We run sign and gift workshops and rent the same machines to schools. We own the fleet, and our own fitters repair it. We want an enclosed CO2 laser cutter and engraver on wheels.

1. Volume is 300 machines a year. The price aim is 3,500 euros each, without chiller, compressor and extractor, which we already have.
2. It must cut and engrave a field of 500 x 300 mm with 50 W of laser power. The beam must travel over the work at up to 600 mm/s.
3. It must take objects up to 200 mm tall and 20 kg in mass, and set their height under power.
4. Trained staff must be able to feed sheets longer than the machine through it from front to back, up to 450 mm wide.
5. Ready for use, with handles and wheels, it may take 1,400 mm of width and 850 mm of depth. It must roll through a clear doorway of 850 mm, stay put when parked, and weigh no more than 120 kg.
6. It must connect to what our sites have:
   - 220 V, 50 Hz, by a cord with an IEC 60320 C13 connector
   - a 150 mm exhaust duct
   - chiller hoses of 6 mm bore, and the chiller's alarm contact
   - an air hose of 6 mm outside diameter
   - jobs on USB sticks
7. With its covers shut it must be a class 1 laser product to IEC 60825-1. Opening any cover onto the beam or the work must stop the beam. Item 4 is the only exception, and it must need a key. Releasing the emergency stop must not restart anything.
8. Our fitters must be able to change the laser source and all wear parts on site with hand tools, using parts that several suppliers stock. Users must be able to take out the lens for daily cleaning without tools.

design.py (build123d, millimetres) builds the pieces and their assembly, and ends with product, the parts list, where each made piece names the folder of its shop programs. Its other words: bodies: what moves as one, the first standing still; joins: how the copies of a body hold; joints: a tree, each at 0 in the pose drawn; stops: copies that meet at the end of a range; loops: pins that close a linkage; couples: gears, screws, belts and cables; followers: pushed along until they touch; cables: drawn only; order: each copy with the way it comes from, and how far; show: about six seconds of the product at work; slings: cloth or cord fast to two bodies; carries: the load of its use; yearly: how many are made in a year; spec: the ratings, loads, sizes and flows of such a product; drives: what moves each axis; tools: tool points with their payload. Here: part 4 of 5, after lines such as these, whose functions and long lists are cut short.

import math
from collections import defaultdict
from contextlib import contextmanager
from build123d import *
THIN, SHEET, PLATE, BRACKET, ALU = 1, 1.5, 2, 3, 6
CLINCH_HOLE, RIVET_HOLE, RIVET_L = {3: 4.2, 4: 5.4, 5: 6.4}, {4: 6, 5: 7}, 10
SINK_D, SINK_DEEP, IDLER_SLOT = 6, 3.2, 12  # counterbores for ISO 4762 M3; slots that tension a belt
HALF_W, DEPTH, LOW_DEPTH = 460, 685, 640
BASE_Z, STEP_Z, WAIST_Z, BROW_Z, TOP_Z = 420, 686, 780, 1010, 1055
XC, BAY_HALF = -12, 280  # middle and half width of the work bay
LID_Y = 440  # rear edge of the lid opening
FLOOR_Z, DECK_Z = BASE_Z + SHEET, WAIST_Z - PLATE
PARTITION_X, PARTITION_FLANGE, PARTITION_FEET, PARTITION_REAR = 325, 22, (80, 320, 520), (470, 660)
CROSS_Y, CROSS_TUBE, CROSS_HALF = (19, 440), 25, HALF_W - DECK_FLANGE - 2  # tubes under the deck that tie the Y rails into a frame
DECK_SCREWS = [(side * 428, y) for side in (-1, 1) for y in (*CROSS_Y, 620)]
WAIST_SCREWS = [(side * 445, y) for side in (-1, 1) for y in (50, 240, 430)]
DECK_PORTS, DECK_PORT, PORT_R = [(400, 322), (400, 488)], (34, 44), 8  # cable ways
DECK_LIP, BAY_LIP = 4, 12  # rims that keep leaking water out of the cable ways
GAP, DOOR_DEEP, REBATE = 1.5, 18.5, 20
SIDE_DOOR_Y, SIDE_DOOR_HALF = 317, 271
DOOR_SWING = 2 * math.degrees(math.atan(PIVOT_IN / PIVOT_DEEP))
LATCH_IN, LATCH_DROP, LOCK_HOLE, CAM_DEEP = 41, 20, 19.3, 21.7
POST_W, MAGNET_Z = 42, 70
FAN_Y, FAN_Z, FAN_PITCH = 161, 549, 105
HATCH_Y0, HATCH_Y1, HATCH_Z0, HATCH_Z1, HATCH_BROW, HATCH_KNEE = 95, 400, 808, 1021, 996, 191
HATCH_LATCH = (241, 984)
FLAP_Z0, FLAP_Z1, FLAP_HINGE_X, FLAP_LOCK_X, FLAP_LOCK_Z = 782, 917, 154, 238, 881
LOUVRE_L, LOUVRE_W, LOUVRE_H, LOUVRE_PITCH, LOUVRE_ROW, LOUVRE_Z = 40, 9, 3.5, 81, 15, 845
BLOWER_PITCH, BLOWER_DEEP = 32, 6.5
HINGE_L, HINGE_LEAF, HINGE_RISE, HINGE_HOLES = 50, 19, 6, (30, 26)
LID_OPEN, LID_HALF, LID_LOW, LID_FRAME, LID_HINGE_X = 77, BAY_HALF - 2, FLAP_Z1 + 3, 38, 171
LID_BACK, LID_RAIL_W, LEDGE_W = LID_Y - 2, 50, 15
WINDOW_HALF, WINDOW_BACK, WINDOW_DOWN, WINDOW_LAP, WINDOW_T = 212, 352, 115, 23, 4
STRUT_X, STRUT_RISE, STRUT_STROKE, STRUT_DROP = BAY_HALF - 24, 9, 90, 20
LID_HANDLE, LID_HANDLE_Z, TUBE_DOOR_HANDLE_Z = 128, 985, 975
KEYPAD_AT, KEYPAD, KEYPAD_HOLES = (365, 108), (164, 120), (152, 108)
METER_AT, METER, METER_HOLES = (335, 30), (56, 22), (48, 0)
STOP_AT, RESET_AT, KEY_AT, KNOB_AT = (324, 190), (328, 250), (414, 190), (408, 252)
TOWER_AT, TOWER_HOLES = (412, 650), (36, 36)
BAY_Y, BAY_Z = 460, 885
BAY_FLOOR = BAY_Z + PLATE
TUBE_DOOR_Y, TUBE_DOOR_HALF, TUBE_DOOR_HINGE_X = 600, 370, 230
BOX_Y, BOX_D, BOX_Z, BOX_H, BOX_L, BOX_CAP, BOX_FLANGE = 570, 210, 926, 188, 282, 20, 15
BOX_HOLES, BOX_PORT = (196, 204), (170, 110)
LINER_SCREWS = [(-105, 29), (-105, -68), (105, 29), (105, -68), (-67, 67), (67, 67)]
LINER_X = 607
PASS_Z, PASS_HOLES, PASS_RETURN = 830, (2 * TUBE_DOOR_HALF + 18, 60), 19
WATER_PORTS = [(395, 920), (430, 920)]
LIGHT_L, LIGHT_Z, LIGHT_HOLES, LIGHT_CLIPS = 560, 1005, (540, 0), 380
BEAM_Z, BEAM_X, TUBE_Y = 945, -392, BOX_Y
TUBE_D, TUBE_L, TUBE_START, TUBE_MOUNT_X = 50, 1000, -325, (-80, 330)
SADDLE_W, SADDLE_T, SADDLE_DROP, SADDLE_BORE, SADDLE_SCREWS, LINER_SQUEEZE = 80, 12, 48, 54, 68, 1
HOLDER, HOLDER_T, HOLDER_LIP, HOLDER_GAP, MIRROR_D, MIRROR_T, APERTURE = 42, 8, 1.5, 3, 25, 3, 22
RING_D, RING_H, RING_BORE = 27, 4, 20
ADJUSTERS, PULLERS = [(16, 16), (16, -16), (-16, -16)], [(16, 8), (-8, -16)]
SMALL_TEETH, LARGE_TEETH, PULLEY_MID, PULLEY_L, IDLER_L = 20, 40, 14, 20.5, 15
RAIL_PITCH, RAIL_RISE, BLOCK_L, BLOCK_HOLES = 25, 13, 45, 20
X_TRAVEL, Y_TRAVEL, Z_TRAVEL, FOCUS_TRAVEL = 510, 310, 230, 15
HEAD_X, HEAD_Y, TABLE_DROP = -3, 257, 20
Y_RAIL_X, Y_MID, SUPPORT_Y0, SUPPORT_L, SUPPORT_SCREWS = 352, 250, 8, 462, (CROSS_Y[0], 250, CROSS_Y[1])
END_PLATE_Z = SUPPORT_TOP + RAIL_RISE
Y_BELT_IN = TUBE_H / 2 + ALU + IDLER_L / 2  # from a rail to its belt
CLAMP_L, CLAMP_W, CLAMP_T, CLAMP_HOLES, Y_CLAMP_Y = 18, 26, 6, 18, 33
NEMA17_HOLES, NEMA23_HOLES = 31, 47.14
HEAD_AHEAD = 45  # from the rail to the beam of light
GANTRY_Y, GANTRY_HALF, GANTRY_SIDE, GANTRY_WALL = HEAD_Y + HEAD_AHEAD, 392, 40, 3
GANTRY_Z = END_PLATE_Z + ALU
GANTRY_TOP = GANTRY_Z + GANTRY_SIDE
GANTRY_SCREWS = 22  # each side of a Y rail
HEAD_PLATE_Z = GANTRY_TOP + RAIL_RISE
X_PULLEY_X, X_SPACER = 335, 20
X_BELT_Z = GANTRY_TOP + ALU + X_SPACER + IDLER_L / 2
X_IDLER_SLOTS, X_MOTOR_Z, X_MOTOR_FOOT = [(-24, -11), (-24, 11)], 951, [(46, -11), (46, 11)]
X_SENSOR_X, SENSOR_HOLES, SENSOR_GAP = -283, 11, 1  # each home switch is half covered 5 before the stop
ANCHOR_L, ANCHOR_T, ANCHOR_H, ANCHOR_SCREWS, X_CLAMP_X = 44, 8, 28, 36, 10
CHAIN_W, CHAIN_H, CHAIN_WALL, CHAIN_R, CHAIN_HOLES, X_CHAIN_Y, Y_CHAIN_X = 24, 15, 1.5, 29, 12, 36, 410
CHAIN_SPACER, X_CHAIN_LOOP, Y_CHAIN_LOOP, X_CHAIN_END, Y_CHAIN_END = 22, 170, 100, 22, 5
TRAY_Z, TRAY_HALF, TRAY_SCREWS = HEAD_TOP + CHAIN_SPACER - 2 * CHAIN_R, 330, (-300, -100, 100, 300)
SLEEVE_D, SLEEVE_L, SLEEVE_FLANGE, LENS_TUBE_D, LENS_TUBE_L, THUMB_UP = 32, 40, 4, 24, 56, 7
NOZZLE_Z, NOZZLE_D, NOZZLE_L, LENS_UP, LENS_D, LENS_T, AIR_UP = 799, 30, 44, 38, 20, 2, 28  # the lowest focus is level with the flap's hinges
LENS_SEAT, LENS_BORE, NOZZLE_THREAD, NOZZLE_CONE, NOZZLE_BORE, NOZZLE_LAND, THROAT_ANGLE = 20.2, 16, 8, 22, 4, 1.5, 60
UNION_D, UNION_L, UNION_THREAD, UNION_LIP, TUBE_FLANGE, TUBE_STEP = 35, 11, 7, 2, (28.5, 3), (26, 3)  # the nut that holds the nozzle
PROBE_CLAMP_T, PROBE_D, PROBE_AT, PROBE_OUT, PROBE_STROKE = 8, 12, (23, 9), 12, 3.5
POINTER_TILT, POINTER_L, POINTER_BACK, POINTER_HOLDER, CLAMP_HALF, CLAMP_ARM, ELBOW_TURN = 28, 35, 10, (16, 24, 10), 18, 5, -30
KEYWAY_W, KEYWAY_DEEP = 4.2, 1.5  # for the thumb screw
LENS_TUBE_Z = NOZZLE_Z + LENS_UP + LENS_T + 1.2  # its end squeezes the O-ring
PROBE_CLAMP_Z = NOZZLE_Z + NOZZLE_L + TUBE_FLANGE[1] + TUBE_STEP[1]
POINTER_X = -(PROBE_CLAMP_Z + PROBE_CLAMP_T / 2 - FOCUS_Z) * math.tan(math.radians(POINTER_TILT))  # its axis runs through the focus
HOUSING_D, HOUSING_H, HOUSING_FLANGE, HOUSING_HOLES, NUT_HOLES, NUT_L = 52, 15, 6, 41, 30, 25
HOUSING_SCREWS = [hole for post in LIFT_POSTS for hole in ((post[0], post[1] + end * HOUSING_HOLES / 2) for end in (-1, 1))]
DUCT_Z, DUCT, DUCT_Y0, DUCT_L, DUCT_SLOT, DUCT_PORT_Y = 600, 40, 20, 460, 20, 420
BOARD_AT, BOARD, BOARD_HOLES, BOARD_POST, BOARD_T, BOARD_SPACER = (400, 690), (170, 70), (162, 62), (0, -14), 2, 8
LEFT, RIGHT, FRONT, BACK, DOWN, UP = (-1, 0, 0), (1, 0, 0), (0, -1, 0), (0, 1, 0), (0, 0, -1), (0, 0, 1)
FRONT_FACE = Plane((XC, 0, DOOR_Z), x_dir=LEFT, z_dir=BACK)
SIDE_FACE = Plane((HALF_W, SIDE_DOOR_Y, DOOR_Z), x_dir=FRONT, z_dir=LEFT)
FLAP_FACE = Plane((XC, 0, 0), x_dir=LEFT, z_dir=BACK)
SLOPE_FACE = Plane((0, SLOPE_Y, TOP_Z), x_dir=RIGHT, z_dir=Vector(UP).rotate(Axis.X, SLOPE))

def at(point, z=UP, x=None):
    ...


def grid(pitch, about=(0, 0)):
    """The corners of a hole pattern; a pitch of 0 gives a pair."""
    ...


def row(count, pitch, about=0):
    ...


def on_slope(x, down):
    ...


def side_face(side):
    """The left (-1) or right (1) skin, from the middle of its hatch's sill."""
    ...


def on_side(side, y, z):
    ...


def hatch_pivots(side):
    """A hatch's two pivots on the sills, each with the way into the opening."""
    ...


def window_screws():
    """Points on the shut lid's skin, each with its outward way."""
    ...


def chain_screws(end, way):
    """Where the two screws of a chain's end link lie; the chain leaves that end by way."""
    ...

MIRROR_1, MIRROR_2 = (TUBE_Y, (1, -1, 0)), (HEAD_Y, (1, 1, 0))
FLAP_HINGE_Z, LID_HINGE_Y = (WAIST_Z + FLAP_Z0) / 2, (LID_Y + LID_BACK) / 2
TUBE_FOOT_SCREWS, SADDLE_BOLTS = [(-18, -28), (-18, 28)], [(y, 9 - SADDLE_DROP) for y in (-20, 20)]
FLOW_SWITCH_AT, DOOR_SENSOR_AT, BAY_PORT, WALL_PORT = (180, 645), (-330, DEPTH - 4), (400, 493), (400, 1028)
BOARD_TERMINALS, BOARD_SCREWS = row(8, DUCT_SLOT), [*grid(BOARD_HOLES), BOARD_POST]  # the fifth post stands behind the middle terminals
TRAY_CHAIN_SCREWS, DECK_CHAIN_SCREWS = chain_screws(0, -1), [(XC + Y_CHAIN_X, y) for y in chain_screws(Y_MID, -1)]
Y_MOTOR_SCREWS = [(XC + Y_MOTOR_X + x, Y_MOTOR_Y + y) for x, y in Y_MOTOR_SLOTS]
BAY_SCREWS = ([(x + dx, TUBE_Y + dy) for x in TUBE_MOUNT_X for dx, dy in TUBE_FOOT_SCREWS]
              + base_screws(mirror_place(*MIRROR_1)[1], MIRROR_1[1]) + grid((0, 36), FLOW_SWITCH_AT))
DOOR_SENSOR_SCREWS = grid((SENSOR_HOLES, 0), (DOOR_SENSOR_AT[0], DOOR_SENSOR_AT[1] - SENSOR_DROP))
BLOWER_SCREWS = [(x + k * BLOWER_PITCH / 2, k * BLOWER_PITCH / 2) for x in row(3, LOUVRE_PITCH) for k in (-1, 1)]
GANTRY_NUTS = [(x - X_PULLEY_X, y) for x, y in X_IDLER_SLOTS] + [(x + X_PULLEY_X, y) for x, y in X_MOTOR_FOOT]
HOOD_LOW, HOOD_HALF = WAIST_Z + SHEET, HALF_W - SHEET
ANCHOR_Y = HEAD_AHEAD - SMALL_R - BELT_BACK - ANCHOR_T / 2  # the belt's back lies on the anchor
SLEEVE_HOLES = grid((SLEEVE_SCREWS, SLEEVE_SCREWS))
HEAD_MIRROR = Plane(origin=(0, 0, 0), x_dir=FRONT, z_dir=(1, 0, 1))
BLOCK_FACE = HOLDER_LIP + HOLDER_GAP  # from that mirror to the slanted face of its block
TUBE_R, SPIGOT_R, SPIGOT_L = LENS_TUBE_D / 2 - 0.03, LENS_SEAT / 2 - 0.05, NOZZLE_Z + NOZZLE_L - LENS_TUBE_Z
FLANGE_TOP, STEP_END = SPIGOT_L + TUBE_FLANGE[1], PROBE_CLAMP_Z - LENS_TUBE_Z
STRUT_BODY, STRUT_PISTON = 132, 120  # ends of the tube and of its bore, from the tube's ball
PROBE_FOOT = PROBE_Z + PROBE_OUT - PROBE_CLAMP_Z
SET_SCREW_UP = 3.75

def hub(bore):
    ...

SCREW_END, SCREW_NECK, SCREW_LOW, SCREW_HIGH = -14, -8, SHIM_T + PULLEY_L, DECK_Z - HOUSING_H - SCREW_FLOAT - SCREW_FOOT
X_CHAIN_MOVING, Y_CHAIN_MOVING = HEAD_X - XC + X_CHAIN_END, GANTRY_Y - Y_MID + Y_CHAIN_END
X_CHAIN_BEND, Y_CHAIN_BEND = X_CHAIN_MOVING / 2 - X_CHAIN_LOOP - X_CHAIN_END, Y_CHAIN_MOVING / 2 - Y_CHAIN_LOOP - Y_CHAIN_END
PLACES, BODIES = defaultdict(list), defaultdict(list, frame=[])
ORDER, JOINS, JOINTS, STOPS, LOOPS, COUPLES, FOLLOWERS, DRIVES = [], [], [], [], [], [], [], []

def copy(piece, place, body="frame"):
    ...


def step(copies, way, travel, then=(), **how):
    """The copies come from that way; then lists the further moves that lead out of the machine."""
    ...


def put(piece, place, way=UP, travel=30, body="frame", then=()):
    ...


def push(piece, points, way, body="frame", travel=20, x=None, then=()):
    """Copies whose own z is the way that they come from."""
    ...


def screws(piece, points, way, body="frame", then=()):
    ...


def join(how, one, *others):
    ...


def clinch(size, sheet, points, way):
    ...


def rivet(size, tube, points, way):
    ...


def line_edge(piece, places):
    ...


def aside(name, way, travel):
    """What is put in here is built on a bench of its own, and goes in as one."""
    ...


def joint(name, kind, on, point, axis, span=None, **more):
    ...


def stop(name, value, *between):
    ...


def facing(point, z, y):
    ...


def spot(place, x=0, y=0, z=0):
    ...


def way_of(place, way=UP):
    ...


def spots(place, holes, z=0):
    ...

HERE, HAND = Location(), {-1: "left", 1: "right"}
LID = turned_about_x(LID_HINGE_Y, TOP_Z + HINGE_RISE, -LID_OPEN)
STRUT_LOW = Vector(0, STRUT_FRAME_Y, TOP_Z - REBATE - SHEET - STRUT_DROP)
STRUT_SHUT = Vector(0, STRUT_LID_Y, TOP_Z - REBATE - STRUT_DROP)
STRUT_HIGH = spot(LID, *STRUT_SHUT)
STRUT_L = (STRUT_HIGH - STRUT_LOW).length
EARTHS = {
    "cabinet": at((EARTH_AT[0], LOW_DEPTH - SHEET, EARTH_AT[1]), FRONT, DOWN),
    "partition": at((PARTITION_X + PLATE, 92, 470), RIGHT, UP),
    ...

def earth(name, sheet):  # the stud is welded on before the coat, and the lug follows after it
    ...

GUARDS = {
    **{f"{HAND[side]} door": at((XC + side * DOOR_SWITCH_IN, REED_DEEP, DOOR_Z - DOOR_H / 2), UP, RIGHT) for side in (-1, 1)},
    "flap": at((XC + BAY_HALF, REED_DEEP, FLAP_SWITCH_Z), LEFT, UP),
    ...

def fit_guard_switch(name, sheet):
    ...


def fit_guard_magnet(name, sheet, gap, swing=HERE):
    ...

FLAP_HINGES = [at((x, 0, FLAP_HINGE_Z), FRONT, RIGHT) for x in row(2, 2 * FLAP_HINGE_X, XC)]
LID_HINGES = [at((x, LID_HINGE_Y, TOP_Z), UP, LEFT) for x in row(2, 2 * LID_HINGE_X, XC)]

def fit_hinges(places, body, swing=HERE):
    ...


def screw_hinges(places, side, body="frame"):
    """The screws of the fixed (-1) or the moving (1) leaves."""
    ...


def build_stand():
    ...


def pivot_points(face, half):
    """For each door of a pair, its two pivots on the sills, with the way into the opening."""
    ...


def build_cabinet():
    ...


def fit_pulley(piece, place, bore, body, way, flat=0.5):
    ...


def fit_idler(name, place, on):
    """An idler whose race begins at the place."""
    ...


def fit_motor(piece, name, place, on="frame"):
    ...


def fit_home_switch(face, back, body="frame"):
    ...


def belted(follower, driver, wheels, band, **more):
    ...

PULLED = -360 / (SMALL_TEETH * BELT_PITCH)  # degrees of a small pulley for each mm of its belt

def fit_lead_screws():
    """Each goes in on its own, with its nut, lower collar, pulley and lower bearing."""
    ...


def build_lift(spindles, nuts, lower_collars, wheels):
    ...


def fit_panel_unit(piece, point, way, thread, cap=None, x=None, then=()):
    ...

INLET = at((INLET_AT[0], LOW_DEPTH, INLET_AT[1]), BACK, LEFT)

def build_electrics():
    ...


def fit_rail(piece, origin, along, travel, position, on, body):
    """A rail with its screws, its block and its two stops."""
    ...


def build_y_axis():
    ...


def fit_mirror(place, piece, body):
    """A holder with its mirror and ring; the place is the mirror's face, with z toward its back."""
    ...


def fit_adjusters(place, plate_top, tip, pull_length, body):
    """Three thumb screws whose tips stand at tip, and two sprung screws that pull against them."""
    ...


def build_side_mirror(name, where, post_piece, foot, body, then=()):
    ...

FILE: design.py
def build_gantry(y_pulley, y_belt):
    for side, piece in ((-1, "Left end plate"), (1, "Right end plate")):
        plate = Location((XC + side * Y_RAIL_X, GANTRY_Y, END_PLATE_Z))
        put(piece, plate, body="gantry")
        screws("Cap screw M3x6", spots(plate, grid((BLOCK_HOLES, BLOCK_HOLES)), ALU - SINK_DEEP), UP, "gantry")
        for y in row(2, 2 * Y_CLAMP_Y):
            clamp = put("Belt clamp", plate * at((-side * Y_BELT_IN, y, 0), UP, BACK), DOWN, 5, "gantry", [(-side * 40, 0, 0)])
            screws("Cap screw M3x12", spots(plate, grid((CLAMP_HOLES, 0), (-side * Y_BELT_IN, y)), ALU), UP, "gantry")
    belted("y shaft", "gantry", (y_pulley, clamp), y_belt, ratio=PULLED)
    top = Location((XC, GANTRY_Y, GANTRY_TOP))
    tray = Location((XC, GANTRY_Y + GANTRY_SIDE / 2, TRAY_Z))
    with aside("gantry beam", UP, 30):
        beam = put("Gantry beam", top * Location((0, 0, -GANTRY_SIDE / 2)), body="gantry")
        rivet(4, beam, spots(top, GANTRY_NUTS), UP)
        rivet(4, beam, [spot(tray, x, 0, -12) for x in TRAY_SCREWS], BACK)
    push("Cap screw M5x8", [(XC + side * Y_RAIL_X + x, GANTRY_Y, GANTRY_Z + GANTRY_WALL) for side in (-1, 1) for x in row(2, 2 * GANTRY_SCREWS)], UP, "gantry", 50)
    carriage, buffers = fit_rail("X rail", top.position, RIGHT, X_TRAVEL, HEAD_X - XC, "gantry", "head")
    for buffer, end in zip(buffers, (-1, 1)):
        stop("head", XC + end * X_TRAVEL / 2 - HEAD_X, carriage, buffer)
    fit_home_switch((XC + X_SENSOR_X, GANTRY_Y - GANTRY_SIDE / 2, HEAD_PLATE_Z - SENSOR_GAP), (UP, FRONT), "gantry")
    with aside("chain tray", BACK, 20):
        clinch(3, put("Chain tray", tray, body="gantry"), [(XC + x, GANTRY_Y + X_CHAIN_Y, TRAY_Z - SHEET) for x in TRAY_CHAIN_SCREWS], DOWN)
    screws("Button screw M4x6", [spot(tray, x, SHEET, -12) for x in TRAY_SCREWS], BACK, "gantry")
    plate = top * Location((-X_PULLEY_X, 0, 0))
    put("X idler plate", plate, body="gantry")
    screws("Button screw M4x12", spots(plate, X_IDLER_SLOTS, ALU), UP, "gantry")
    push("Spacer 5x20", [spot(plate, z=ALU)], UP, "gantry")
    idler = fit_idler("x idler", plate * Location((0, 0, ALU + X_SPACER)), "gantry")
    screws("Cap screw M5x40", [spot(plate, z=ALU + X_SPACER + IDLER_L)], UP, "gantry")
    mount = Location((XC + X_PULLEY_X, GANTRY_Y, X_MOTOR_Z))
    with aside("x drive", UP, 30):
        put("X motor bracket", mount, body="gantry")
        motor = fit_motor("Small stepper", "x motor", at(mount.position, DOWN, LEFT), "gantry")
        screws("Button screw M3x6", spots(mount, grid((NEMA17_HOLES, NEMA17_HOLES)), -BRACKET), DOWN, "gantry")
        pinion = fit_pulley("X pulley", at((XC + X_PULLEY_X, GANTRY_Y, X_BELT_Z + PULLEY_MID), DOWN, LEFT), 5, "x motor", DOWN)
    screws("Cap screw M4x8", spots(mount, X_MOTOR_FOOT, GANTRY_TOP + BRACKET - X_MOTOR_Z), UP, "gantry")
    build_side_mirror("second mirror", MIRROR_2, "Second mirror post", GANTRY_Z, "gantry")
    joint("head", "slide", "gantry", (HEAD_X, GANTRY_Y, HEAD_PLATE_Z), RIGHT, [XC + end * X_TRAVEL / 2 - HEAD_X for end in (-1, 1)])
    DRIVES.append({"joint": "head", "by": motor, "rated": 25, "peak": 57, "speed": 600})  # 0.24 N m running, on 9.55 mm
    return pinion, idler


ELBOW_WAY = Vector(RIGHT).rotate(Axis.Z, ELBOW_TURN)
PROBE_CLAMP = Location((HEAD_X, HEAD_Y, PROBE_CLAMP_Z))
POINTER = PROBE_CLAMP * Location((POINTER_X, 0, PROBE_CLAMP_T / 2), (0, -POINTER_TILT, 0))

def build_head(pinion, idler):
    plate = Location((HEAD_X, HEAD_Y, HEAD_PLATE_Z))
    put("Head plate", plate, body="head")
    screws("Cap screw M3x6", spots(plate, grid((BLOCK_HOLES, BLOCK_HOLES), (0, HEAD_AHEAD)), ALU - SINK_DEEP), UP, "head")
    put("Belt anchor", plate * Location((0, ANCHOR_Y, ALU)), body="head")
    screws("Cap screw M3x35", spots(plate, grid((ANCHOR_SCREWS, 0), (0, ANCHOR_Y)), ALU + ANCHOR_H), UP, "head")
    band = step([copy("X belt", (XC - X_PULLEY_X, GANTRY_Y, X_BELT_Z), "gantry")], UP, 0, in_place="threaded")[0]
    for x in row(2, 2 * X_CLAMP_X, HEAD_X):
        clamp = put("Belt clamp", at((x, HEAD_Y + ANCHOR_Y + ANCHOR_T / 2, X_BELT_Z), FRONT, RIGHT), BACK, 5, "head")
        screws("Button screw M3x14", [(x, HEAD_Y + ANCHOR_Y - ANCHOR_T / 2, z) for z in row(2, CLAMP_HOLES, X_BELT_Z)], FRONT, "head")
    belted("x motor", "head", (pinion, clamp), band, ratio=PULLED)
    belted("x idler", "x motor", (idler, pinion), band)
    with aside("head mirror", UP, 30):
        put("Mirror block", (HEAD_X, HEAD_Y, BEAM_Z), body="head")
        place = Location((HEAD_X, HEAD_Y, BEAM_Z)) * HEAD_MIRROR.location
        with aside("head mirror holder", HEAD_MIRROR.z_dir, 20):
            fit_mirror(place, "Head holder", "head")
        fit_adjusters(place, HOLDER_T - HOLDER_LIP, -BLOCK_FACE, 22, "head")
    sleeve = put("Barrel sleeve", plate, DOWN, 20, "head")
    screws("Cap screw M3x16", spots(plate, SLEEVE_HOLES[:2], -SLEEVE_FLANGE), DOWN, "head")
    screws("Cap screw M3x8", spots(plate, SLEEVE_HOLES[2:], -SLEEVE_FLANGE), DOWN, "head")
    with aside("lens barrel", DOWN, 60):
        nozzle = at((HEAD_X, HEAD_Y, NOZZLE_Z), UP, ELBOW_WAY)
        put("Nozzle", nozzle, body="focus")
        put("Lens", nozzle * Location((0, 0, LENS_UP)), body="focus")
        put("O-ring", nozzle * Location((0, 0, LENS_UP + LENS_T + 0.6)), body="focus")
        tube = put("Lens tube", (HEAD_X, HEAD_Y, LENS_TUBE_Z), body="focus")
        push("Air elbow", [spot(nozzle, NOZZLE_D / 2, 0, AIR_UP)], ELBOW_WAY, "focus", x=UP)
        put("Union nut", (HEAD_X, HEAD_Y, LENS_TUBE_Z + FLANGE_TOP + UNION_LIP - UNION_L), UP, 70, "focus")
        holder_copy = put("Probe clamp", PROBE_CLAMP, UP, 70, "focus")
        push("Set screw M3x5", [spot(PROBE_CLAMP, 0, TUBE_R + 5, PROBE_CLAMP_T / 2)], BACK, "focus")
        probe = PROBE_CLAMP * Location(PROBE_AT)
        plunger = step([copy("Focus probe", probe, "focus"), copy("Probe plunger", probe, "probe")], DOWN, 20)[1]
        push("Set screw M3x5", [spot(probe, PROBE_D / 2 + 5, 0, PROBE_CLAMP_T / 2)], RIGHT, "focus")
        put("Pointer holder", POINTER, LEFT, 30, "focus")
        screws("Cap screw M3x10", [spot(POINTER, y=-CLAMP_HALF)], FRONT, "focus")
        put("Red pointer", POINTER, way_of(POINTER), 40, "focus")
        push("Set screw M3x5", [spot(POINTER, y=PROBE_D / 2 + 5)], BACK, "focus")
    thumb = push("Thumb screw", [spot(plate, TUBE_R - KEYWAY_DEEP + 16, 0, THUMB_UP - SLEEVE_L)], RIGHT, "head")[0]
    joint("focus", "slide", "head", (HEAD_X, HEAD_Y, HEAD_PLATE_Z - SLEEVE_L), UP, [0, FOCUS_TRAVEL], holds_by=[thumb, tube])
    stop("focus", 0, tube, thumb)
    stop("focus", FOCUS_TRAVEL, holder_copy, sleeve)
    joint("probe", "slide", "focus", spot(probe, z=PROBE_FOOT), UP, [0, PROBE_STROKE])
    FOLLOWERS.append({"joint": "probe", "between": [plunger, "Honeycomb-1"], "toward": -1})
    ends = [(x, HEAD_AHEAD + X_CHAIN_Y) for x in chain_screws(X_CHAIN_END, -1)]
    push("Spacer 3x22", spots(plate, ends, ALU), UP, "head")
    put("X chain", (XC, GANTRY_Y + X_CHAIN_Y, TRAY_Z), BACK, 40, "gantry")
    screws("Button screw M3x30", spots(plate, ends, ALU + CHAIN_SPACER + CHAIN_WALL), UP, "head")
    screws("Button screw M3x6", [(XC + x, GANTRY_Y + X_CHAIN_Y, TRAY_Z + CHAIN_WALL) for x in TRAY_CHAIN_SCREWS], UP, "gantry")
    put("Y chain", at((XC + Y_CHAIN_X, Y_MID, WAIST_Z), UP, BACK), RIGHT, 60)
    screws("Button screw M3x6", [(*hole, WAIST_Z + CHAIN_WALL) for hole in DECK_CHAIN_SCREWS], UP)
    for y in chain_screws(GANTRY_Y + Y_CHAIN_END, -1):
        put("Nut M3", at((XC + Y_CHAIN_X, y, END_PLATE_Z - CHAIN_WALL), DOWN, BACK), BACK, 40, "gantry")
        screws("Cap screw M3x12", [(XC + Y_CHAIN_X, y, GANTRY_Z)], UP, "gantry")


def build_deck():
    with aside("deck", UP, 60):
        deck = put("Deck", HERE)
        clinch(4, deck, [(*hole, DECK_Z) for hole in Y_MOTOR_SCREWS], DOWN)
        clinch(3, deck, [(*hole, DECK_Z) for hole in DECK_CHAIN_SCREWS], DOWN)
        join("weld", deck, *step([copy("Cross tube", (0, y, DECK_Z - CROSS_TUBE / 2)) for y in CROSS_Y], DOWN, 30))  # stitched
        earth("deck", deck)
        line_edge("Deck port guard", [(*port, DECK_Z) for port in DECK_PORTS])
        build_head(*build_gantry(*build_y_axis()))
    screws("Button screw M5x8", [(*hole, WAIST_Z) for hole in DECK_SCREWS], UP)
    screws("Button screw M4x8", [(*hole, WAIST_Z) for hole in HOUSING_SCREWS], UP)  # with the table right up, so that the screws set their housings


def build_tube():
    for x in TUBE_MOUNT_X:
        with aside(f"tube mount {TUBE_MOUNT_X.index(x) + 1}", UP, 30):
            foot, across = Location((x, TUBE_Y, BEAM_Z)), at((x, TUBE_Y, BEAM_Z), RIGHT, BACK)
            put("Tube foot", foot)
            put("Tube saddle", across, RIGHT)
            screws("Cap screw M4x12", spots(across, SADDLE_BOLTS, -BRACKET), LEFT)
        push("Button screw M4x8", spots(foot, TUBE_FOOT_SCREWS, BAY_FLOOR + BRACKET - BEAM_Z), UP, travel=40)
    with aside("laser tube", RIGHT, 800):
        axis = at((TUBE_START, TUBE_Y, BEAM_Z), RIGHT, BACK)
        step([copy("Laser tube", axis), copy("Tube electrode", axis), copy("Tube electrode", axis * at((0, 0, TUBE_L), DOWN))], UP, 0)
        liners = step([copy("Tube liner", at((x, TUBE_Y, BEAM_Z), RIGHT)) for x in TUBE_MOUNT_X], UP, 0, in_place="wound")
    join("press", "Laser tube-1", *liners)
    for x, liner in zip(TUBE_MOUNT_X, liners):
        join("clamp", put("Tube clamp", at((x, TUBE_Y, BEAM_Z), RIGHT, BACK)), liner)
        screws("Cap screw M4x30", [(x + SADDLE_T / 2, y, BEAM_Z + 20) for y in row(2, SADDLE_SCREWS, TUBE_Y)], UP)


def build_hood():
    found, cheeks, sides = {}, {}, {}
    with aside("upper housing", UP, 250):
        hood = put("Hood", HERE)
        tower = Location((*TOWER_AT, TOP_Z))
        clinch(4, hood, spots(tower, grid(TOWER_HOLES), -SHEET), DOWN)
        with aside("tube bay", DOWN, 300):
            bay = put("Tube bay", HERE)
            clinch(4, bay, [(*hole, BAY_Z) for hole in BAY_SCREWS], DOWN)
            clinch(3, bay, [(*hole, BAY_Z) for hole in DOOR_SENSOR_SCREWS], DOWN)
            clinch(4, bay, [(x, BAY_Y + PLATE, z) for x, z in grid(LIGHT_HOLES, (XC, LIGHT_Z))], BACK)
            earth("hood", bay)
        for side, piece in ((-1, "Left side"), (1, "Right side")):
            with aside(piece.lower(), (side, 0, 0), 40):
                sides[side] = put(piece, HERE)
                for point, way in hatch_pivots(side):
                    clinch(4, sides[side], [point - way * SHEET], -way)
                if side > 0:
                    clinch(4, sides[side], [(HOOD_HALF, y, z) for y, z in grid(BOX_HOLES, (BOX_Y, BOX_Z))], LEFT)
        join("weld", hood, bay, *sides.values())  # TIG, corner seams ground flush
        join("weld", bay, *sides.values(), put("Keeper", at((0, DEPTH - DOOR_DEEP, BAY_FLOOR + REBATE / 2), FRONT, RIGHT)))
        for side, panel in sides.items():
            edge, inward = XC + side * BAY_HALF, (-side, 0, 0)
            cheeks[side] = put("Shoulder cheek", (edge - SHEET * (side < 0), 0, 0), inward)
            found[side] = put("Ledge", (edge - LEDGE_W * (side > 0), 0, 0), inward)
            join("weld", cheeks[side], hood, found[side])
            join("weld", put("Strut bracket", facing(STRUT_LOW + (XC + side * STRUT_X, 0, 0), UP, (side, 0, 0)), DOWN), found[side], bay)
            keeper = side_face(side).location * Location((on_side(side, *HATCH_LATCH)[0], HATCH_Z1 - HATCH_Z0 + SHEET - REBATE / 2, DOOR_DEEP))
            join("weld", panel, put("Keeper", keeper, inward))
        join("weld", hood, put("Rear ledge", (XC, LID_Y - LEDGE_W / 2, TOP_Z - REBATE)))
        clinch(4, hood, [(x, DEPTH - SHEET, z) for x, z in grid(PASS_HOLES, (0, PASS_Z))], FRONT)
        line_edge("Bay port guard", [(*BAY_PORT, BAY_Z)])
        line_edge("Box port guard", [at((HOOD_HALF, TUBE_Y, BEAM_Z + 5), RIGHT, BACK)])
        line_edge("Grommet", [at((WALL_PORT[0], BAY_Y, WALL_PORT[1]), BACK)])
        for side in (-1, 1):
            fit_guard_switch(f"lid {HAND[side]}", cheeks[side])
            fit_guard_switch(f"{HAND[side]} hatch", sides[side])
            fit_guard_switch(f"rear cover {HAND[side]}", bay)
        fit_guard_switch("flap", cheeks[1])
        fit_hinges(LID_HINGES, "lid", LID)
        screw_hinges(LID_HINGES, -1)
        light = at((XC, BAY_Y, LIGHT_Z), FRONT, RIGHT)
        put("Light bar", light, DOWN, 250)
        screws("Button screw M4x6", spots(light, grid(LIGHT_HOLES), 2), FRONT)
        up = SLOPE_FACE.z_dir
        for pieces, middle, pitch, screw in ((("Keypad", "Keypad screen"), KEYPAD_AT, KEYPAD_HOLES, "Button screw M3x6"),
                                             (("Current meter",), METER_AT, METER_HOLES, "Button screw M3x4")):
            place = at(on_slope(*middle), up, RIGHT)
            step([copy(piece, place) for piece in pieces], up, 30)
            screws(screw, spots(place, grid(pitch), -SHEET), -up)
        for piece, cap, (x, y), thread in (("Stop button", "Stop head", STOP_AT, 22), ("Lit button", "Red cap", RESET_AT, 22),
                                           ("Key switch", "Switch key", KEY_AT, 22), ("Power dial", "Dial knob", KNOB_AT, 10)):
            fit_panel_unit(piece, (x, y, TOP_Z), UP, thread, cap, RIGHT)
        step([copy("Tower column", tower), copy("Tower lamp", tower)], UP, 30)
        screws("Button screw M4x12", spots(tower, grid(TOWER_HOLES), 7), UP)
        for x, z in WATER_PORTS:
            fit_panel_unit("Bulkhead", (x, DEPTH, z), BACK, 12)
        put("Flow switch", (*FLOW_SWITCH_AT, BAY_FLOOR))
        screws("Button screw M4x6", [(*hole, BAY_FLOOR + PLATE) for hole in grid((0, 36), FLOW_SWITCH_AT)], UP)
        fit_home_switch((*DOOR_SENSOR_AT, BAY_FLOOR), (BACK, UP))
        build_side_mirror("first mirror", MIRROR_1, "First mirror post", BAY_FLOOR, "frame", [(0, 0, 90), (120, 0, 0)])
    for side in (-1, 1):
        screws("Button screw M5x10", [(x, y, WAIST_Z + SHEET) for x, y in WAIST_SCREWS if x * side > 0], UP, then=[(0, 0, 190), (-side * 300, 0, 0)])
    build_tube()
    cover = at((0, DEPTH + SHEET, PASS_Z), FRONT, RIGHT)
    with aside("pass cover", BACK, 30):
        sheet = put("Pass cover", cover)
        for side in (-1, 1):
            fit_guard_magnet(f"rear cover {HAND[side]}", sheet, GAP)
    screws("Button screw M4x6", spots(cover, grid(PASS_HOLES)), BACK)
    return found


def build_tube_box():
    root = at((HALF_W, BOX_Y, BOX_Z), RIGHT, BACK)
    with aside("tube box", RIGHT, 240):
        shell = put("Box shell", root.position)
        join("weld", shell, put("Box flange", root, LEFT), put("Box cap", at((HALF_W + BOX_L, BOX_Y, BOX_Z), LEFT, FRONT), RIGHT))
        with aside("box floor", (0, 1, -1), 40):
            floor = put("Box floor", root.position)
            earth("tube box", floor)
        join("weld", shell, floor)
        wall = Vector(LINER_X, BOX_Y - BOX_D / 2, BOX_Z)
        put("Box liner", at(wall + (0, SHEET + PLATE, 0), FRONT, RIGHT), BACK, 60)
        screws("Button screw M4x8", [wall + (x, 0, z) for x, z in LINER_SCREWS], FRONT)
        push("Nut M4", [wall + (x, SHEET + PLATE, z) for x, z in LINER_SCREWS], BACK, travel=60)
    screws("Button screw M4x8", spots(root, grid(BOX_HOLES), PLATE), RIGHT)


def fit_handle(place, body):
    put("Lid handle", place, way_of(place), body=body)
    screws("Button screw M4x10", spots(place, grid((LID_HANDLE, 0)), -SHEET), way_of(place, DOWN), body)


def build_lid(ledges):
    inside, ribs, outer_cheeks = way_of(LID, DOWN), {}, {}
    with aside("lid", way_of(LID, FRONT), 60):
        skin = put("Lid skin", LID, body="lid")
        for side in (-1, 1):
            left = XC + side * LID_HALF - LID_FRAME * (side > 0)
            cheeks = step([copy("Lid cheek", LID * Location((left + x, 0, 0)), "lid") for x in (0, LID_FRAME - SHEET)], way_of(LID, (0, 1, -1)), 40)
            ribs[side] = put("Lid rib", LID * Location((left, 0, 0)), way_of(LID, (0, 1, -1)), 40, "lid")
            for strip in cheeks:
                join("weld", strip, skin, ribs[side])  # TIG, stitched
            outer_cheeks[side] = cheeks[side > 0]
            bracket = LID * facing(STRUT_SHUT + (XC + side * (STRUT_X + BRACKET), 0, 0), UP, (-side, 0, 0))
            join("weld", ribs[side], put("Lid bracket", bracket, inside, body="lid"))
        join("weld", skin, put("Lid rail", LID * Location((XC, LID_BACK, TOP_Z - SHEET)), inside, body="lid"),
             put("Lid rail", LID * facing((XC, SHEET, LID_LOW), FRONT, DOWN), way_of(LID, BACK), body="lid"))
        for side, strip in outer_cheeks.items():  # after the last weld and the coat
            fit_guard_magnet(f"lid {HAND[side]}", strip, BAY_HALF - LID_HALF, LID)
        put("Window", LID, inside, 40, "lid")
        for point, way in window_screws():
            screws("Button screw M4x12", [spot(LID, *point)], way_of(LID, way), "lid")
            push("Flange nut", [spot(LID, *(point - way * (SHEET + WINDOW_T)))], -way_of(LID, way), "lid")
        fit_handle(LID * at((XC, 0, LID_HANDLE_Z), FRONT, RIGHT), "lid")
    screw_hinges([LID * hinge for hinge in LID_HINGES], 1, "lid")
    for side in (-1, 1):
        offset, inward, name = Vector(XC + side * STRUT_X, 0, 0), Vector(-side, 0, 0), f"strut {HAND[side]}"
        place = at(STRUT_HIGH + offset, inward, STRUT_LOW - STRUT_HIGH)
        parts = step([copy("Strut tube", place, name), copy("Strut rod", place, name + " rod"), copy("Strut stud", place, "lid"),
                      copy("Strut stud", at(STRUT_LOW + offset, inward))], inward, 20)
        push("Thin nut M6", [spot(place, z=-BRACKET)], -inward, "lid", 8)
        push("Thin nut M6", [STRUT_LOW + offset - inward * BRACKET], -inward, travel=6, then=[(0, 0, -35), inward * 70 + (0, -600, 0)])
        joint(name, "hinge", "lid", spot(place, z=STRUT_RISE), RIGHT)
        joint(name + " rod", "slide", name, spot(place, STRUT_BODY, 0, STRUT_RISE), way_of(place, RIGHT), [-STRUT_STROKE, 0])
        LOOPS.append({"between": [name + " rod", "frame"], "at": list(spot(place, STRUT_L, 0, STRUT_RISE)), "axis": RIGHT})
    # shut, the lid's weight gives 11.7 N m against the struts' 9.6; open, 4.5 against 7.7
    joint("lid", "hinge", "frame", (XC, LID_HINGE_Y, TOP_Z + HINGE_RISE), RIGHT, [0, LID_OPEN], holds_by=parts[:2])
    stop("lid", 0, *parts[:2])
    stop("lid", LID_OPEN, ribs[1], ledges[1])


def fit_lock(name, point, out, cam, on, lever=None):
    """A lock without its cam; with a lever that lies that way it is a latch."""
    place = at(point, out, cam)
    left = lever and way_of(place, BACK).dot(Vector(lever)) > 0
    parts = step([copy("Latch body" if lever else "Lock body", at(point, out, lever or cam), on),
                  copy(("Latch lever left" if left else "Latch lever right") if lever else "Lock plug", place, name)], out, 30)
    push("Panel nut M19", [spot(place, z=-SHEET)], way_of(place, DOWN), on, 30)
    joint(name, "hinge", on, point, out, [0, 90], holds_by=parts)  # by the lock's own detent
    return name, place


def fit_cam(name, place, then=()):
    put("Lock cam", place * Location((0, 0, -CAM_DEEP)), way_of(place, DOWN), 10, name, then)
    screws("Button screw M4x6", [spot(place, z=-CAM_DEEP - 2.5)], way_of(place, DOWN), name, then)


def hang(name, pivots, out, axis, after, then):
    """then gives, for a pivot, the moves that lead its screw out of the machine."""
    for (point, way), washer in zip(pivots, ("Pivot washer", "Thin pivot washer")):  # the thin one leaves 1 of play
        put(washer, at(point, way), out, 20)
        push("Pivot screw", [point], way, travel=12, then=then(point))
    joint(name, "hinge", "frame", pivots[0][0], axis, [0, DOOR_SWING], holds_by="hand", after=after)


def build_doors():
    for face, half, where, leaves in ((FRONT_FACE, BAY_HALF, "front", {1: "Left door", -1: "Right door"}),
                                      (SIDE_FACE, SIDE_DOOR_HALF, "side", {-1: "Side door", 1: "Fan door"})):
        place, out, inside, pivots = face.location, -face.z_dir, [face.z_dir * 50], pivot_points(face, half)
        latch, trapping = where + " latch", list(leaves.values())[1].lower()
        for latched, (hinge, piece) in enumerate(leaves.items()):
            name = piece.lower()
            if not latched:
                catch = place * at((hinge * 12, MAGNET_Z, DOOR_DEEP), DOWN, RIGHT)
                put("Magnet catch", catch, out)
                screws("Button screw M3x10", spots(catch, grid((0, 30)), -BRACKET), face.z_dir, then=inside)
            with aside(name, out, 60):
                leaf = put(piece, place, body=name)
                if name in EARTHS:
                    earth(name, leaf)
                if latched:
                    lock = fit_lock(latch, spot(place, hinge * LATCH_IN, -LATCH_DROP), out, face.x_dir * -hinge, name, UP)
                if name in GUARDS:
                    fit_guard_magnet(name, leaf, GAP)
                if piece == "Fan door":
                    guard = at((HALF_W, FAN_Y, FAN_Z), RIGHT, BACK)
                    holes = grid((FAN_PITCH, FAN_PITCH))
                    put("Fan guard", guard, RIGHT, body=name)
                    put("Door fan", guard * at((0, 0, -SHEET), DOWN, RIGHT), LEFT, body=name)
                    screws("Button screw M4x35", spots(guard, holes, 1.5), RIGHT, name)
                    push("Nut M4", spots(guard, holes, -SHEET - 25), LEFT, name)
            if latched:
                fit_cam(*lock, inside)
            hang(name, pivots[hinge], out, face.y_dir * -hinge, {latch: 90} | ({} if latched else {trapping: 90}), lambda _: inside)


def build_hatches():
    for side, piece in ((-1, "Left hatch"), (1, "Right hatch")):
        name, out, across = piece.lower(), (side, 0, 0), Vector(-side * 300, 0, 0)
        with aside(name, out, 60):
            leaf = put(piece, side_face(side).location, body=name)
            if name in EARTHS:
                earth(name, leaf)
            fit_guard_magnet(name, leaf, GAP)
            lock = fit_lock(name + " latch", (side * HALF_W, *HATCH_LATCH), out, UP, name, BACK)
        hang(name, hatch_pivots(side), out, (0, 0, side), {lock[0]: 90}, lambda point: [(-side * 25, 0, 0), (0, 0, BEAM_Z - point.Z), across])
        fit_cam(*lock, [(0, 120, -6), across])


def build_flaps():
    with aside("flap", UP, 150):
        flap = put("Flap", FLAP_FACE.location * Location((0, FLAP_Z0, 0)), body="flap")
        plate = FLAP_FACE.location * Location((0, (FLAP_Z0 + FLAP_Z1) / 2, BLOWER_DEEP))
        with aside("blower plate", BACK, 30):
            carrier = put("Blower plate", plate, body="flap")
            clinch(3, carrier, spots(plate, BLOWER_SCREWS), FRONT)
        join("weld", flap, carrier)
        step([copy("Work fan", plate * Location((x, 0, SHEET)), "flap") for x in row(3, LOUVRE_PITCH)], BACK, 30)
        screws("Button screw M3x14", spots(plate, BLOWER_SCREWS, SHEET + 10), BACK, "flap")
        locks = {side: fit_lock(f"flap lock {HAND[side]}", (XC + side * FLAP_LOCK_X, 0, FLAP_LOCK_Z), FRONT, (side, 0, 0), "flap") for side in (-1, 1)}
        fit_guard_magnet("flap", flap, BAY_HALF - LID_HALF)
    screw_hinges(FLAP_HINGES, 1, "flap")
    for side, lock in locks.items():
        fit_cam(*lock, [(-side * 80, 0, 0)])
    joint("flap", "hinge", "frame", (XC, -HINGE_RISE, FLAP_HINGE_Z), RIGHT, [0, 180], holds_by="hand", after={lock: 90 for lock, _ in locks.values()})
    hinges = [at((x, TUBE_DOOR_Y, TOP_Z), UP, RIGHT) for x in row(2, 2 * TUBE_DOOR_HINGE_X)]
    with aside("tube door", UP, 200):
        earth("tube door", put("Tube door", HERE, body="tube door"))
        lock = fit_lock("tube door lock", (0, DEPTH, BAY_FLOOR + LATCH_IN), BACK, DOWN, "tube door")
        fit_cam(*lock)
        fit_handle(at((0, DEPTH, TUBE_DOOR_HANDLE_Z), BACK, RIGHT), "tube door")
        fit_hinges(hinges, "tube door")
        screw_hinges(hinges, 1, "tube door")
    screw_hinges(hinges, -1)
    joint("tube door", "hinge", "frame", (0, TUBE_DOOR_Y, TOP_Z + HINGE_RISE), RIGHT, [0, 180], holds_by="hand", after={lock[0]: 90})


build_stand()
build_cabinet()
build_doors()
lead_screws = fit_lead_screws()
build_electrics()
build_lift(*lead_screws)
build_deck()
ledges = build_hood()
build_tube_box()
build_lid(ledges)
build_flaps()
build_hatches()
join("press", "Mains inlet-1", put("Mains plug", INLET, BACK))  # its contacts grip the pins


# ---------------------------------------------------------------- bill of materials

BLACK, GREY, DARK, ANODISED, ZINC = "#17181b paint", "#a9a9a6 paint", "#55565a paint", "#1d1e22 anodised aluminium", "zinc steel"
DC01, S235, AL6061, POM = "steel DC01", "mild steel S235", "aluminium 6061-T6", "acetal (POM)"
MADE = {
    (S235, BLACK): "Stand beam, Stand foot, Castor pad, Front leg, Rear leg, Floor rail, Table rail, Table bar, Cross tube, Rail support",
    (DC01, BLACK): "Tube cap, Stand infill, Stand apron, Front panel, Rear panel, Left panel, Right panel, Cabinet floor, Partition, Door post, Fan box, "
                   "Exhaust spigot, Deck, Keeper, Hood, Left side, Right side, Shoulder cheek, Ledge, Rear ledge, Tube bay, Strut bracket, Box shell, Box floor, Box cap, "
                   "Box flange, Table lug, Lift motor bracket, Y motor bracket, X motor bracket, Chain tray, Tube foot",
    (DC01, GREY): "Left door, Right door, Fan door, Side door, Left hatch, Right hatch, Flap, Blower plate, Tube door, Pass cover",
    (DC01, DARK): "Lid skin, Lid cheek, Lid rib, Lid rail, Lid bracket",
    (AL6061, ANODISED): "Gantry beam, Y idler plate, X idler plate, Bearing block, Left end plate, Right end plate, Belt clamp, Head plate, Belt anchor, Mirror block, "
                        "Head holder, Mirror holder, Mirror ring, First mirror post, Second mirror post, Mirror base, Barrel sleeve, Lens tube, Nozzle, Union nut, "
                        "Probe clamp, Pointer holder",
    (AL6061, "aluminium"): "Bearing housing",
    ("steel C45", "blackened steel"): "Stub shaft, Cross shaft",
    ("spring steel", "steel"): "Mirror spring",
    (POM, "black plastic"): "Rail stop, Tube saddle, Tube clamp",
    ("acrylic", "clear"): "Window",
    ("PC", "clear"): "Box liner",
    ("FR4", "green plastic"): "Interlock board",
}
PITCH = {3: 0.5, 4: 0.7, 5: 0.8, 6: 1, 8: 1, 10: 1, 12: 1, 16: 1, 19: 1, 22: 1.5}  # coarse to M6, fine on panel fittings


def thread(d, start, end, male=False, pitch=None):
    return {"male": male, "d": d, "pitch": pitch or PITCH[d], "from": list(start), "to": list(end)}


def tapped(d, holes, z0, z1):
    return [thread(d, (*hole, z0), (*hole, z1)) for hole in holes]


def stem(d, z0, z1, pitch=None):
    return [thread(d, (0, 0, z0), (0, 0, z1), True, pitch)]


def bought(name, finish, material, grams, threads=None, **more):
    return {"bought": name, "finish": finish, "material": material, "grams": grams, **({"threads": threads} if threads else {}), **more}


def panel_part(name, finish, grams, d, length=12):
    return bought(name, finish, "PA6", grams, stem(d, 0, -length))


def hub_thread(bore):
    return [thread(4, (hub(bore), 0, SET_SCREW_UP), (bore / 2, 0, SET_SCREW_UP))]


AXIS, PLASTIC, STEEL = [(0, 0)], "black plastic", "steel"
CAM_THREAD = tapped(4, AXIS, -CAM_DEEP - 2.5, 6.5 - CAM_DEEP)
CASTOR, HINGE, LATCH, LOCK = "swivel castor 75 with brake, M10 stem", "butt hinge 50 x 38, tapped M4", "quarter-turn lever latch", "quarter-turn cam lock 19"
STRUT, TUBE, TOWER, PAD = "gas spring 6/15, stroke 90, length 245, 80 N, with ball studs", "CO2 laser tube 50 W, 50 x 1000", "LED signal tower 24 V 3 W", "keypad with display 5 V 1 W"
NEMA23, NEMA17, SCREW_SET = "stepper motor NEMA 23, 1.2 N m, 24 V 2.8 A", "stepper motor NEMA 17, 0.55 N m, 24 V 1.7 A", "lead screw Tr12 x 2 with flanged nut, sold with turned ends"
BUTTON, STOP_BUTTON, LIT_BUTTON = "push button 22 mm, 24 V", "emergency stop button 22 mm, finger-proof, 230 V 6 A", "lit reset button 22 mm, finger-proof, 230 V 6 A"
KEY_SWITCH, DIAL, IDLER = "key switch 22 mm, three positions, three contacts, finger-proof, 230 V 6 A", "potentiometer 10 k with knob", "belt idler 18 x 15 on two ball bearings"
PROBE, MICROSWITCH = "focus probe switch 12 mm, 24 V", "limit microswitch 28 x 16 x 10 with lever, normally closed, 24 V"
X_GUIDE, Y_GUIDE = (f"linear guide MGN12H, {travel + BLOCK_L} long" for travel in (X_TRAVEL, Y_TRAVEL))
BLOCK_THREADS = tapped(3, grid((BLOCK_HOLES, BLOCK_HOLES)), RAIL_RISE, RAIL_RISE - 4)
BOUGHT = {
    "Nut M3": {"bought": "ISO4032 M3"}, "Nut M4": {"bought": "ISO4032 M4"}, "Thin nut M4": {"bought": "ISO4035 M4", "finish": "brass"},
    **{f"Clinch nut M{d}": {"bought": f"CLINCH M{d}"} for d in CLINCH_HOLE}, "Thin nut M6": {"bought": "ISO4035 M6"}, "Lock nut M5": {"bought": "ISO7040 M5"},
    "Thin nut M8": {"bought": "ISO4035 M8x1"}, "O-ring": {"bought": "ORING 17x1.5"},
    **{f"Bearing 608 {part} ring": bought("ball bearing 608-2RS", STEEL, STEEL, grams) for part, grams in (("outer", 8.4), ("inner", 3.6))},
    **{f"Panel nut M{d}": bought(f"panel nut M{d} x {PITCH[d]}", ZINC, STEEL, d / 4, tapped(d, AXIS, 0, 3)) for d in (10, 12, 16, 19, 22)},
    **{f"Spacer {size}": bought(f"round spacer M{size}", "aluminium", "aluminium", 1.5) for size in ("3x8", "3x22", "5x8", "5x20", "8x9")},
    "Shim ring": bought("shim ring DIN 988, 8 x 12 x 2", STEEL, STEEL, 1),
    "Pivot washer": bought("nylon washer 5.3 x 10 x 1.4", PLASTIC, "PA6", 0.1),
    "Thin pivot washer": bought("nylon washer 5.3 x 10 x 0.5", PLASTIC, "PA6", 0.05),
    "Pivot screw": bought("shoulder screw ISO 7379, 5 x 4, M4", "blackened steel", STEEL, 3, stem(4, 0, -6)),
    "Flange nut": bought("flange nut DIN 6923 M4", ZINC, STEEL, 1.5, tapped(4, AXIS, 0, 4.5)),
    "Weld nut": bought("weld nut DIN 929 M8", STEEL, STEEL, 6, [thread(8, (0, 0, 0), (0, 0, 6.5), pitch=1.25)]),
    **{f"Rivet nut M{d}": bought(f"blind rivet nut M{d}, reduced head", ZINC, STEEL, 1.5, tapped(d, AXIS, 0, RIVET_L)) for d in RIVET_HOLE},
    "Earth stud": bought("earthing weld stud M4 x 10, flange 10", "copper", STEEL, 1.4, stem(4, 1.5, 10)),
    "Pilot pin": bought("self-clinching pilot pin 5 x 12", STEEL, STEEL, 1.5),
    "Bed pin": bought("slotted spring pin ISO 8752 5 x 40", STEEL, "spring steel", 3.7),
    **{f"{where} port guard": bought(f"rubber edge guard{lip}, {length} long", "black rubber", "rubber", grams) for where, lip, length, grams in (
        ("Deck", f" with a lip of {DECK_LIP}", 142, 3), ("Bay", f" with a lip of {BAY_LIP}", 174, 7), ("Box", "", 546, 7))},
    "Grommet": bought("rubber grommet for a hole of 40", "black rubber", "rubber", 2),
    "Serrated washer": bought("serrated lock washer DIN 6798 A 4.3", ZINC, STEEL, 0.1),
    "Ring terminal": bought("ring terminal 2.5 mm2, M4", "tin", "copper", 1.2),
    "Thumb screw": bought("knurled thumb screw M4 x 16", "brass", "brass", 5, stem(4, 0, -16)),
    "Adjuster": bought("knurled adjusting screw M4 x 16, dog point", "brass", "brass", 5, stem(4, 0, -13.5)),
    "Collar": bought("clamp collar 12 x 22 x 8", "blackened steel", STEEL, 16),
    "Stub collar": bought("clamp collar 8 x 18 x 9", "blackened steel", STEEL, 13),
    "Castor fork": bought(CASTOR, ZINC, STEEL, 260, stem(10, 0, 16, 1.5)),
    "Castor wheel": bought(CASTOR, "#7c1a1c plastic", "TPU", 110),
    "Hinge fixed leaf": bought(HINGE, BLACK, "zinc", 38, tapped(4, grid((HINGE_HOLES[0], 0), (0, -HINGE_HOLES[1] / 2)), 0, 5.2)),
    "Hinge moving leaf": bought(HINGE, BLACK, "zinc", 34, tapped(4, grid((HINGE_HOLES[0], 0), (0, HINGE_HOLES[1] / 2)), 0, 5.2)),
    "Lock body": bought(LOCK, "chrome", "zinc", 40, stem(19, 0, 0.5 - CAM_DEEP)),
    "Lock plug": bought(LOCK, "chrome", "zinc", 14, CAM_THREAD),
    "Latch body": bought(LATCH, BLACK, "zinc", 75, stem(19, 0, 0.5 - CAM_DEEP)),
    "Latch lever left": bought(LATCH, BLACK, "zinc", 35, CAM_THREAD),
    "Latch lever right": bought(LATCH, BLACK, "zinc", 35, CAM_THREAD),
    "Lock cam": bought("lock cam 28, square 6", ZINC, STEEL, 12),
    "Magnet catch": bought("magnetic door catch 40 N", PLASTIC, "PA6", 18, tapped(3, grid((0, 30)), 0, 8)),
    "Lid handle": bought("bow handle 128, M4", PLASTIC, "PA6-GF30", 25, tapped(4, grid((LID_HANDLE, 0)), 0, 9)),
    "Strut tube": bought(STRUT, BLACK, STEEL, 70),
    "Strut rod": bought(STRUT, "chrome", STEEL, 30),
    "Strut stud": bought(STRUT, ZINC, STEEL, 5, stem(6, 0, -7)),
    "Extraction fan": bought("fan 120 x 38, 230 V 35 W", PLASTIC, "aluminium", 520),
    "Door fan": bought("fan 120 x 25, 24 V 3 W", PLASTIC, "PBT-GF30", 140),
    "Work fan": bought("fan 40 x 10, 24 V 1 W", PLASTIC, "PBT-GF30", 15),
    "Fan guard": bought("wire fan guard 120", "chrome", STEEL, 35),
    "Push button": panel_part(BUTTON, "chrome", 25, 22),
    "Green cap": bought(BUTTON, "#3fa66b plastic", "PC", 2),
    "White cap": bought(BUTTON, "white plastic", "PC", 2),
    "Lit button": panel_part(LIT_BUTTON, "chrome", 25, 22),
    "Red cap": bought(LIT_BUTTON, "#c0281e plastic", "PC", 2),
    "Stop button": panel_part(STOP_BUTTON, "chrome", 45, 22),
    "Stop head": bought(STOP_BUTTON, "#c0281e plastic", "PC", 12),
    "Key switch": panel_part(KEY_SWITCH, "chrome", 50, 22),
    "Switch key": bought(KEY_SWITCH, PLASTIC, "brass", 8),
    "Power dial": panel_part(DIAL, STEEL, 15, 10),
    "Dial knob": bought(DIAL, PLASTIC, "ABS", 5),
    "USB socket": panel_part("USB panel socket 16 mm, 5 V", PLASTIC, 12, 16),
    "Alarm socket": panel_part("panel socket GX12, 2 poles, 24 V", "chrome", 10, 12),
    "Blanking plug": panel_part("blanking plug M16", PLASTIC, 3, 16),
    "Guard switch": bought("snap-in reed switch 8 x 15, two wires, 24 V 0.5 A", PLASTIC, "ABS", 3),
    "Guard magnet": bought("snap-in magnet 8 x 15", PLASTIC, "ABS", 4),
    "Limit switch": bought(MICROSWITCH, PLASTIC, "PBT-GF30", 6.1), "Limit lever": bought(MICROSWITCH, STEEL, "stainless steel 304", 0.6),
    "Home switch": bought("inductive switch 18 x 30 x 10, range 5, PNP, 24 V", "#d9a520 plastic", "ABS", 20),
    "Bulkhead": bought("bulkhead hose fitting M12", "brass", "brass", 28, stem(12, 0, -12)),
    "Air bulkhead": bought("push-in bulkhead fitting M12, 6 mm hose", "chrome", "brass", 18, stem(12, 0, -12)),
    "Keypad": bought(PAD, "#c9ccd0 plastic", "ABS", 260, tapped(3, grid(KEYPAD_HOLES), 0, 5.2)),
    "Keypad screen": bought(PAD, "#5d8799 plastic", "glass", 30),
    "Current meter": bought("panel ammeter 0 to 30 mA", PLASTIC, "ABS", 20, tapped(3, grid(METER_HOLES), 0, 3)),
    "Tower column": bought(TOWER, "white plastic", "ABS", 150),
    "Tower lamp": bought(TOWER, "#2fd45a plastic", "PC", 70),
    "Light bar": bought("LED light bar 24 V 6 W", "white plastic", "aluminium", 140),
    "Mains inlet": bought("mains inlet IEC 60320 C14 with 6.3 A fuse, 250 V", PLASTIC, "PA6", 25),
    "Mains plug": bought("mains connector IEC 60320 C13", PLASTIC, "PVC", 30),
    "Laser supply": bought("CO2 laser power supply 220 V 400 W", "aluminium", "aluminium", 1900),
    "Controller": bought("laser motion controller 24 V 10 W", "#2b2e33 paint", STEEL, 450),
    "Stepper driver": bought("stepper driver 24 V 4.2 A", PLASTIC, "aluminium", 280),
    "Motor supply": bought("power supply 220 V to 24 V 14 A", "aluminium", "aluminium", 780),
    "Contactor": bought("contactor 12 A with auxiliary contact, finger-proof, coil 220 V", "#d8d8d2 plastic", "PA6", 320),
    "Terminal strip": bought("terminal strip 8 ways, finger-proof, 15 A", "#8c8f94 plastic", "PA6", 70),
    "Air valve": bought("solenoid air valve 24 V 3 W", "aluminium", "aluminium", 110),
    "Cable duct": bought("slotted cable duct 40 x 40", "#8c8f94 plastic", "PVC", 120),
    "Flow switch": bought("water flow switch 24 V", PLASTIC, "POM", 60),
    "Laser tube": bought(TUBE, "clear", "glass", 1000),
    "Tube electrode": bought(TUBE, "aluminium", "aluminium", 20),

    "Tube liner": bought("rubber strip 12 x 2.5", "black rubber", "rubber", 5),
    "Mirror": bought("molybdenum mirror 25 x 3", "chrome", "molybdenum", 15),
    "Lens": bought("ZnSe lens 20 x 2, focal length 50.8", "#e0b030 plastic", "glass", 3),
    "Air elbow": bought("push-in elbow M5, 6 mm hose", "chrome", "brass", 9, stem(5, 0, -4)),
    "Focus probe": bought(PROBE, "aluminium", "aluminium", 15), "Probe plunger": bought(PROBE, STEEL, STEEL, 3),
    "Red pointer": bought("red laser pointer 5 V 5 mW", "brass", "brass", 12),
    "X rail": bought(X_GUIDE, STEEL, STEEL, 360), "X rail block": bought(X_GUIDE, STEEL, STEEL, 54, BLOCK_THREADS),
    "Y rail": bought(Y_GUIDE, STEEL, STEEL, 230), "Y rail block": bought(Y_GUIDE, STEEL, STEEL, 54, BLOCK_THREADS),
    "Large stepper": bought(NEMA23, "blackened steel", STEEL, 540), "Large stepper rotor": bought(NEMA23, STEEL, STEEL, 170),
    "Small stepper": bought(NEMA17, "blackened steel", STEEL, 280, tapped(3, grid((NEMA17_HOLES, NEMA17_HOLES)), 0, -5)),
    "Small stepper rotor": bought(NEMA17, STEEL, STEEL, 80),
    **{name: bought(f"pulley HTD 3M, {teeth} teeth, bore {bore}", "aluminium", "aluminium", 0.025 * teeth ** 2, hub_thread(bore)) for name, teeth, bore in (
        ("X pulley", SMALL_TEETH, 5), ("Small pulley", SMALL_TEETH, 8), ("Large pulley", LARGE_TEETH, 8))},
    "Idler wheel": bought(IDLER, "aluminium", "aluminium", 9), "Idler race": bought(IDLER, STEEL, STEEL, 4),
    "Coupling": bought("clamp beam coupling 8 x 8", "aluminium", "aluminium", 17),
    **{name: bought(f"timing belt HTD 3M x 9, {what}", "black rubber", "rubber", grams) for name, what, grams in (
        ("X belt", "open, 1400 long", 30), ("Y belt", "open, 1000 long", 22), ("Reduction belt", "270 endless", 6), ("Lift belt", "2040 endless", 45))},
    "Lead screw": bought(SCREW_SET, STEEL, STEEL, 230, stem(8, SCREW_END, SCREW_NECK)),
    "Lead nut": bought(SCREW_SET, "brass", "brass", 75, tapped(4, grid((0, NUT_HOLES)), 0, -5)),
    "X chain": bought("energy chain 12 x 21, R 29, 450 long", PLASTIC, "PA6", 70, flexible=True),
    "Y chain": bought("energy chain 12 x 21, R 29, 300 long", PLASTIC, "PA6", 45, flexible=True),
    "Honeycomb": bought("honeycomb bed 548 x 340 x 22", ZINC, "galvanised steel", 1900),
}
STANDARDS = {"Cap screw": "ISO4762", "Button screw": "ISO7380", "Set screw": "ISO4026"}
PIECES = {name: {"folder": name.lower().replace(" ", "_"), "material": material, "finish": finish} for (material, finish), names in MADE.items() for name in names.split(", ")}
RING_SEAT, ADJUSTER_THREADS = [thread(RING_D, (0, 0, HOLDER_T), (0, 0, HOLDER_T - RING_H - 0.5), pitch=1)], tapped(4, ADJUSTERS, HOLDER_T, 0)
for name, threads in {"Mirror ring": stem(RING_D, 0, RING_H, 1), "Mirror holder": RING_SEAT, "Head holder": RING_SEAT + ADJUSTER_THREADS,
                      "First mirror post": ADJUSTER_THREADS, "Second mirror post": ADJUSTER_THREADS, "Nozzle": stem(NOZZLE_D, NOZZLE_L, NOZZLE_L - NOZZLE_THREAD, 1),
                      "Union nut": [thread(NOZZLE_D, (0, 0, 0), (0, 0, UNION_THREAD), pitch=1)]}.items():
    PIECES[name]["threads"] = threads
PIECES |= BOUGHT | {name: {"bought": f"{STANDARDS[kind]} {size}"} for name in PLACES for kind, _, size in [name.rpartition(" ")] if kind in STANDARDS}



def cable(d, finish, *route):
    """A line through corners that are rounded to 3.4 diameters; a name among them starts the stretch that this body carries."""
    body, corners, through = "frame", [], []
    for item in route:
        if isinstance(item, str):
            body = item
        else:
            corners.append((body, Vector(item)))
    ways = [(b - a).normalized() for (_, a), (_, b) in zip(corners, corners[1:])]
    for (body, corner), before, after in zip(corners, ways[:1] + ways, ways + ways[-1:]):
        lead = 3.4 * d * math.tan(math.radians(before.get_angle(after)) / 2)
        for point, way in ((corner - before * lead, before), (corner + after * lead, after)):
            if not through or (point - Vector(through[-1][1])).length > 0.5:
                through.append([body, list(point), list(way)])
    return {"d": d, "finish": finish, "through": through}


def twin(*route):
    """A red and a black lead side by side."""
    line, apart = cable(2.5, SIGNAL, *route)["through"], Vector(1, 1, 1) * 0.44
    return [{"d": 1.2, "finish": finish, "through": [[body, list(Vector(point) + apart * side), way] for body, point, way in line]}
            for side, finish in ((1, RED), (-1, MAINS))]


MAINS, SIGNAL, RED, EARTH, AIR, WATER = "black rubber", "#6d7075 plastic", "#c0281e plastic", "#8fb52a plastic", "#5aa2e0 plastic", "#e8ecec plastic"
CONTROL_Z, DRIVER_Z, BOARD_Z, SUPPLY_Z, RELAY_Z, STRIP_Z, LASER_Y = 631, 636, 657, 562, 553, 555, 481  # mouths of the terminals
BOARD_WIRE_X, DECK_RUN = PARTITION_X + PLATE + BOARD_SPACER + 5, WAIST_Z + CHAIN_H / 2
ON_BOARD = dict(zip(("supply", "small loads", "tube door", "guards", "flow", "cooler", "controller", "laser"), [(BOARD_AT[0] + y, BOARD_Z) for y in BOARD_TERMINALS]))


def leaves(x, y, z, lane=0):
    """From a terminal through its slot into the duct."""
    return [(x, y, z), (x, y, DUCT_Z + lane)]


def link(d, finish, x, start, end, lane=0):
    return cable(d, finish, *leaves(x, *start, lane), *leaves(x, *end, lane)[::-1])


def to_laser(x, start, lane):
    return [*leaves(x, *start, lane), (x, LASER_Y, DUCT_Z + lane)]


def rises(x, start, lane, riser, z):
    """Along the duct, out of its open face and up through the deck."""
    points = to_laser(x, start, lane)[:2] if start else [(x, LASER_Y, DUCT_Z + lane)]
    turn = riser[1] - 36
    return [*points, *([(x, turn, DUCT_Z + lane)] if not start or abs(turn - start[0]) > 24 else []), (*riser, DUCT_Z + lane), (*riser, z)]


def to_lift_bay(x, start, y, lane):
    """Along the duct and through the partition."""
    return [*leaves(x, *start, lane), (x, y, DUCT_Z + lane), (PARTITION_X - 20, y, DUCT_Z + lane)]


def y_chain(x, start, lane, slot):
    """From the duct through the Y chain; it ends behind the gantry."""
    bend, top = Y_MID + Y_CHAIN_BEND - CHAIN_R, DECK_RUN + 2 * CHAIN_R
    return [*(rises(x, start, lane, (slot, DECK_PORTS[0][1] + 6), DECK_RUN) if start else []), *chain_bend((slot, bend, DECK_RUN), BACK), "gantry",
            (slot, Y_MID + Y_CHAIN_MOVING, top)]
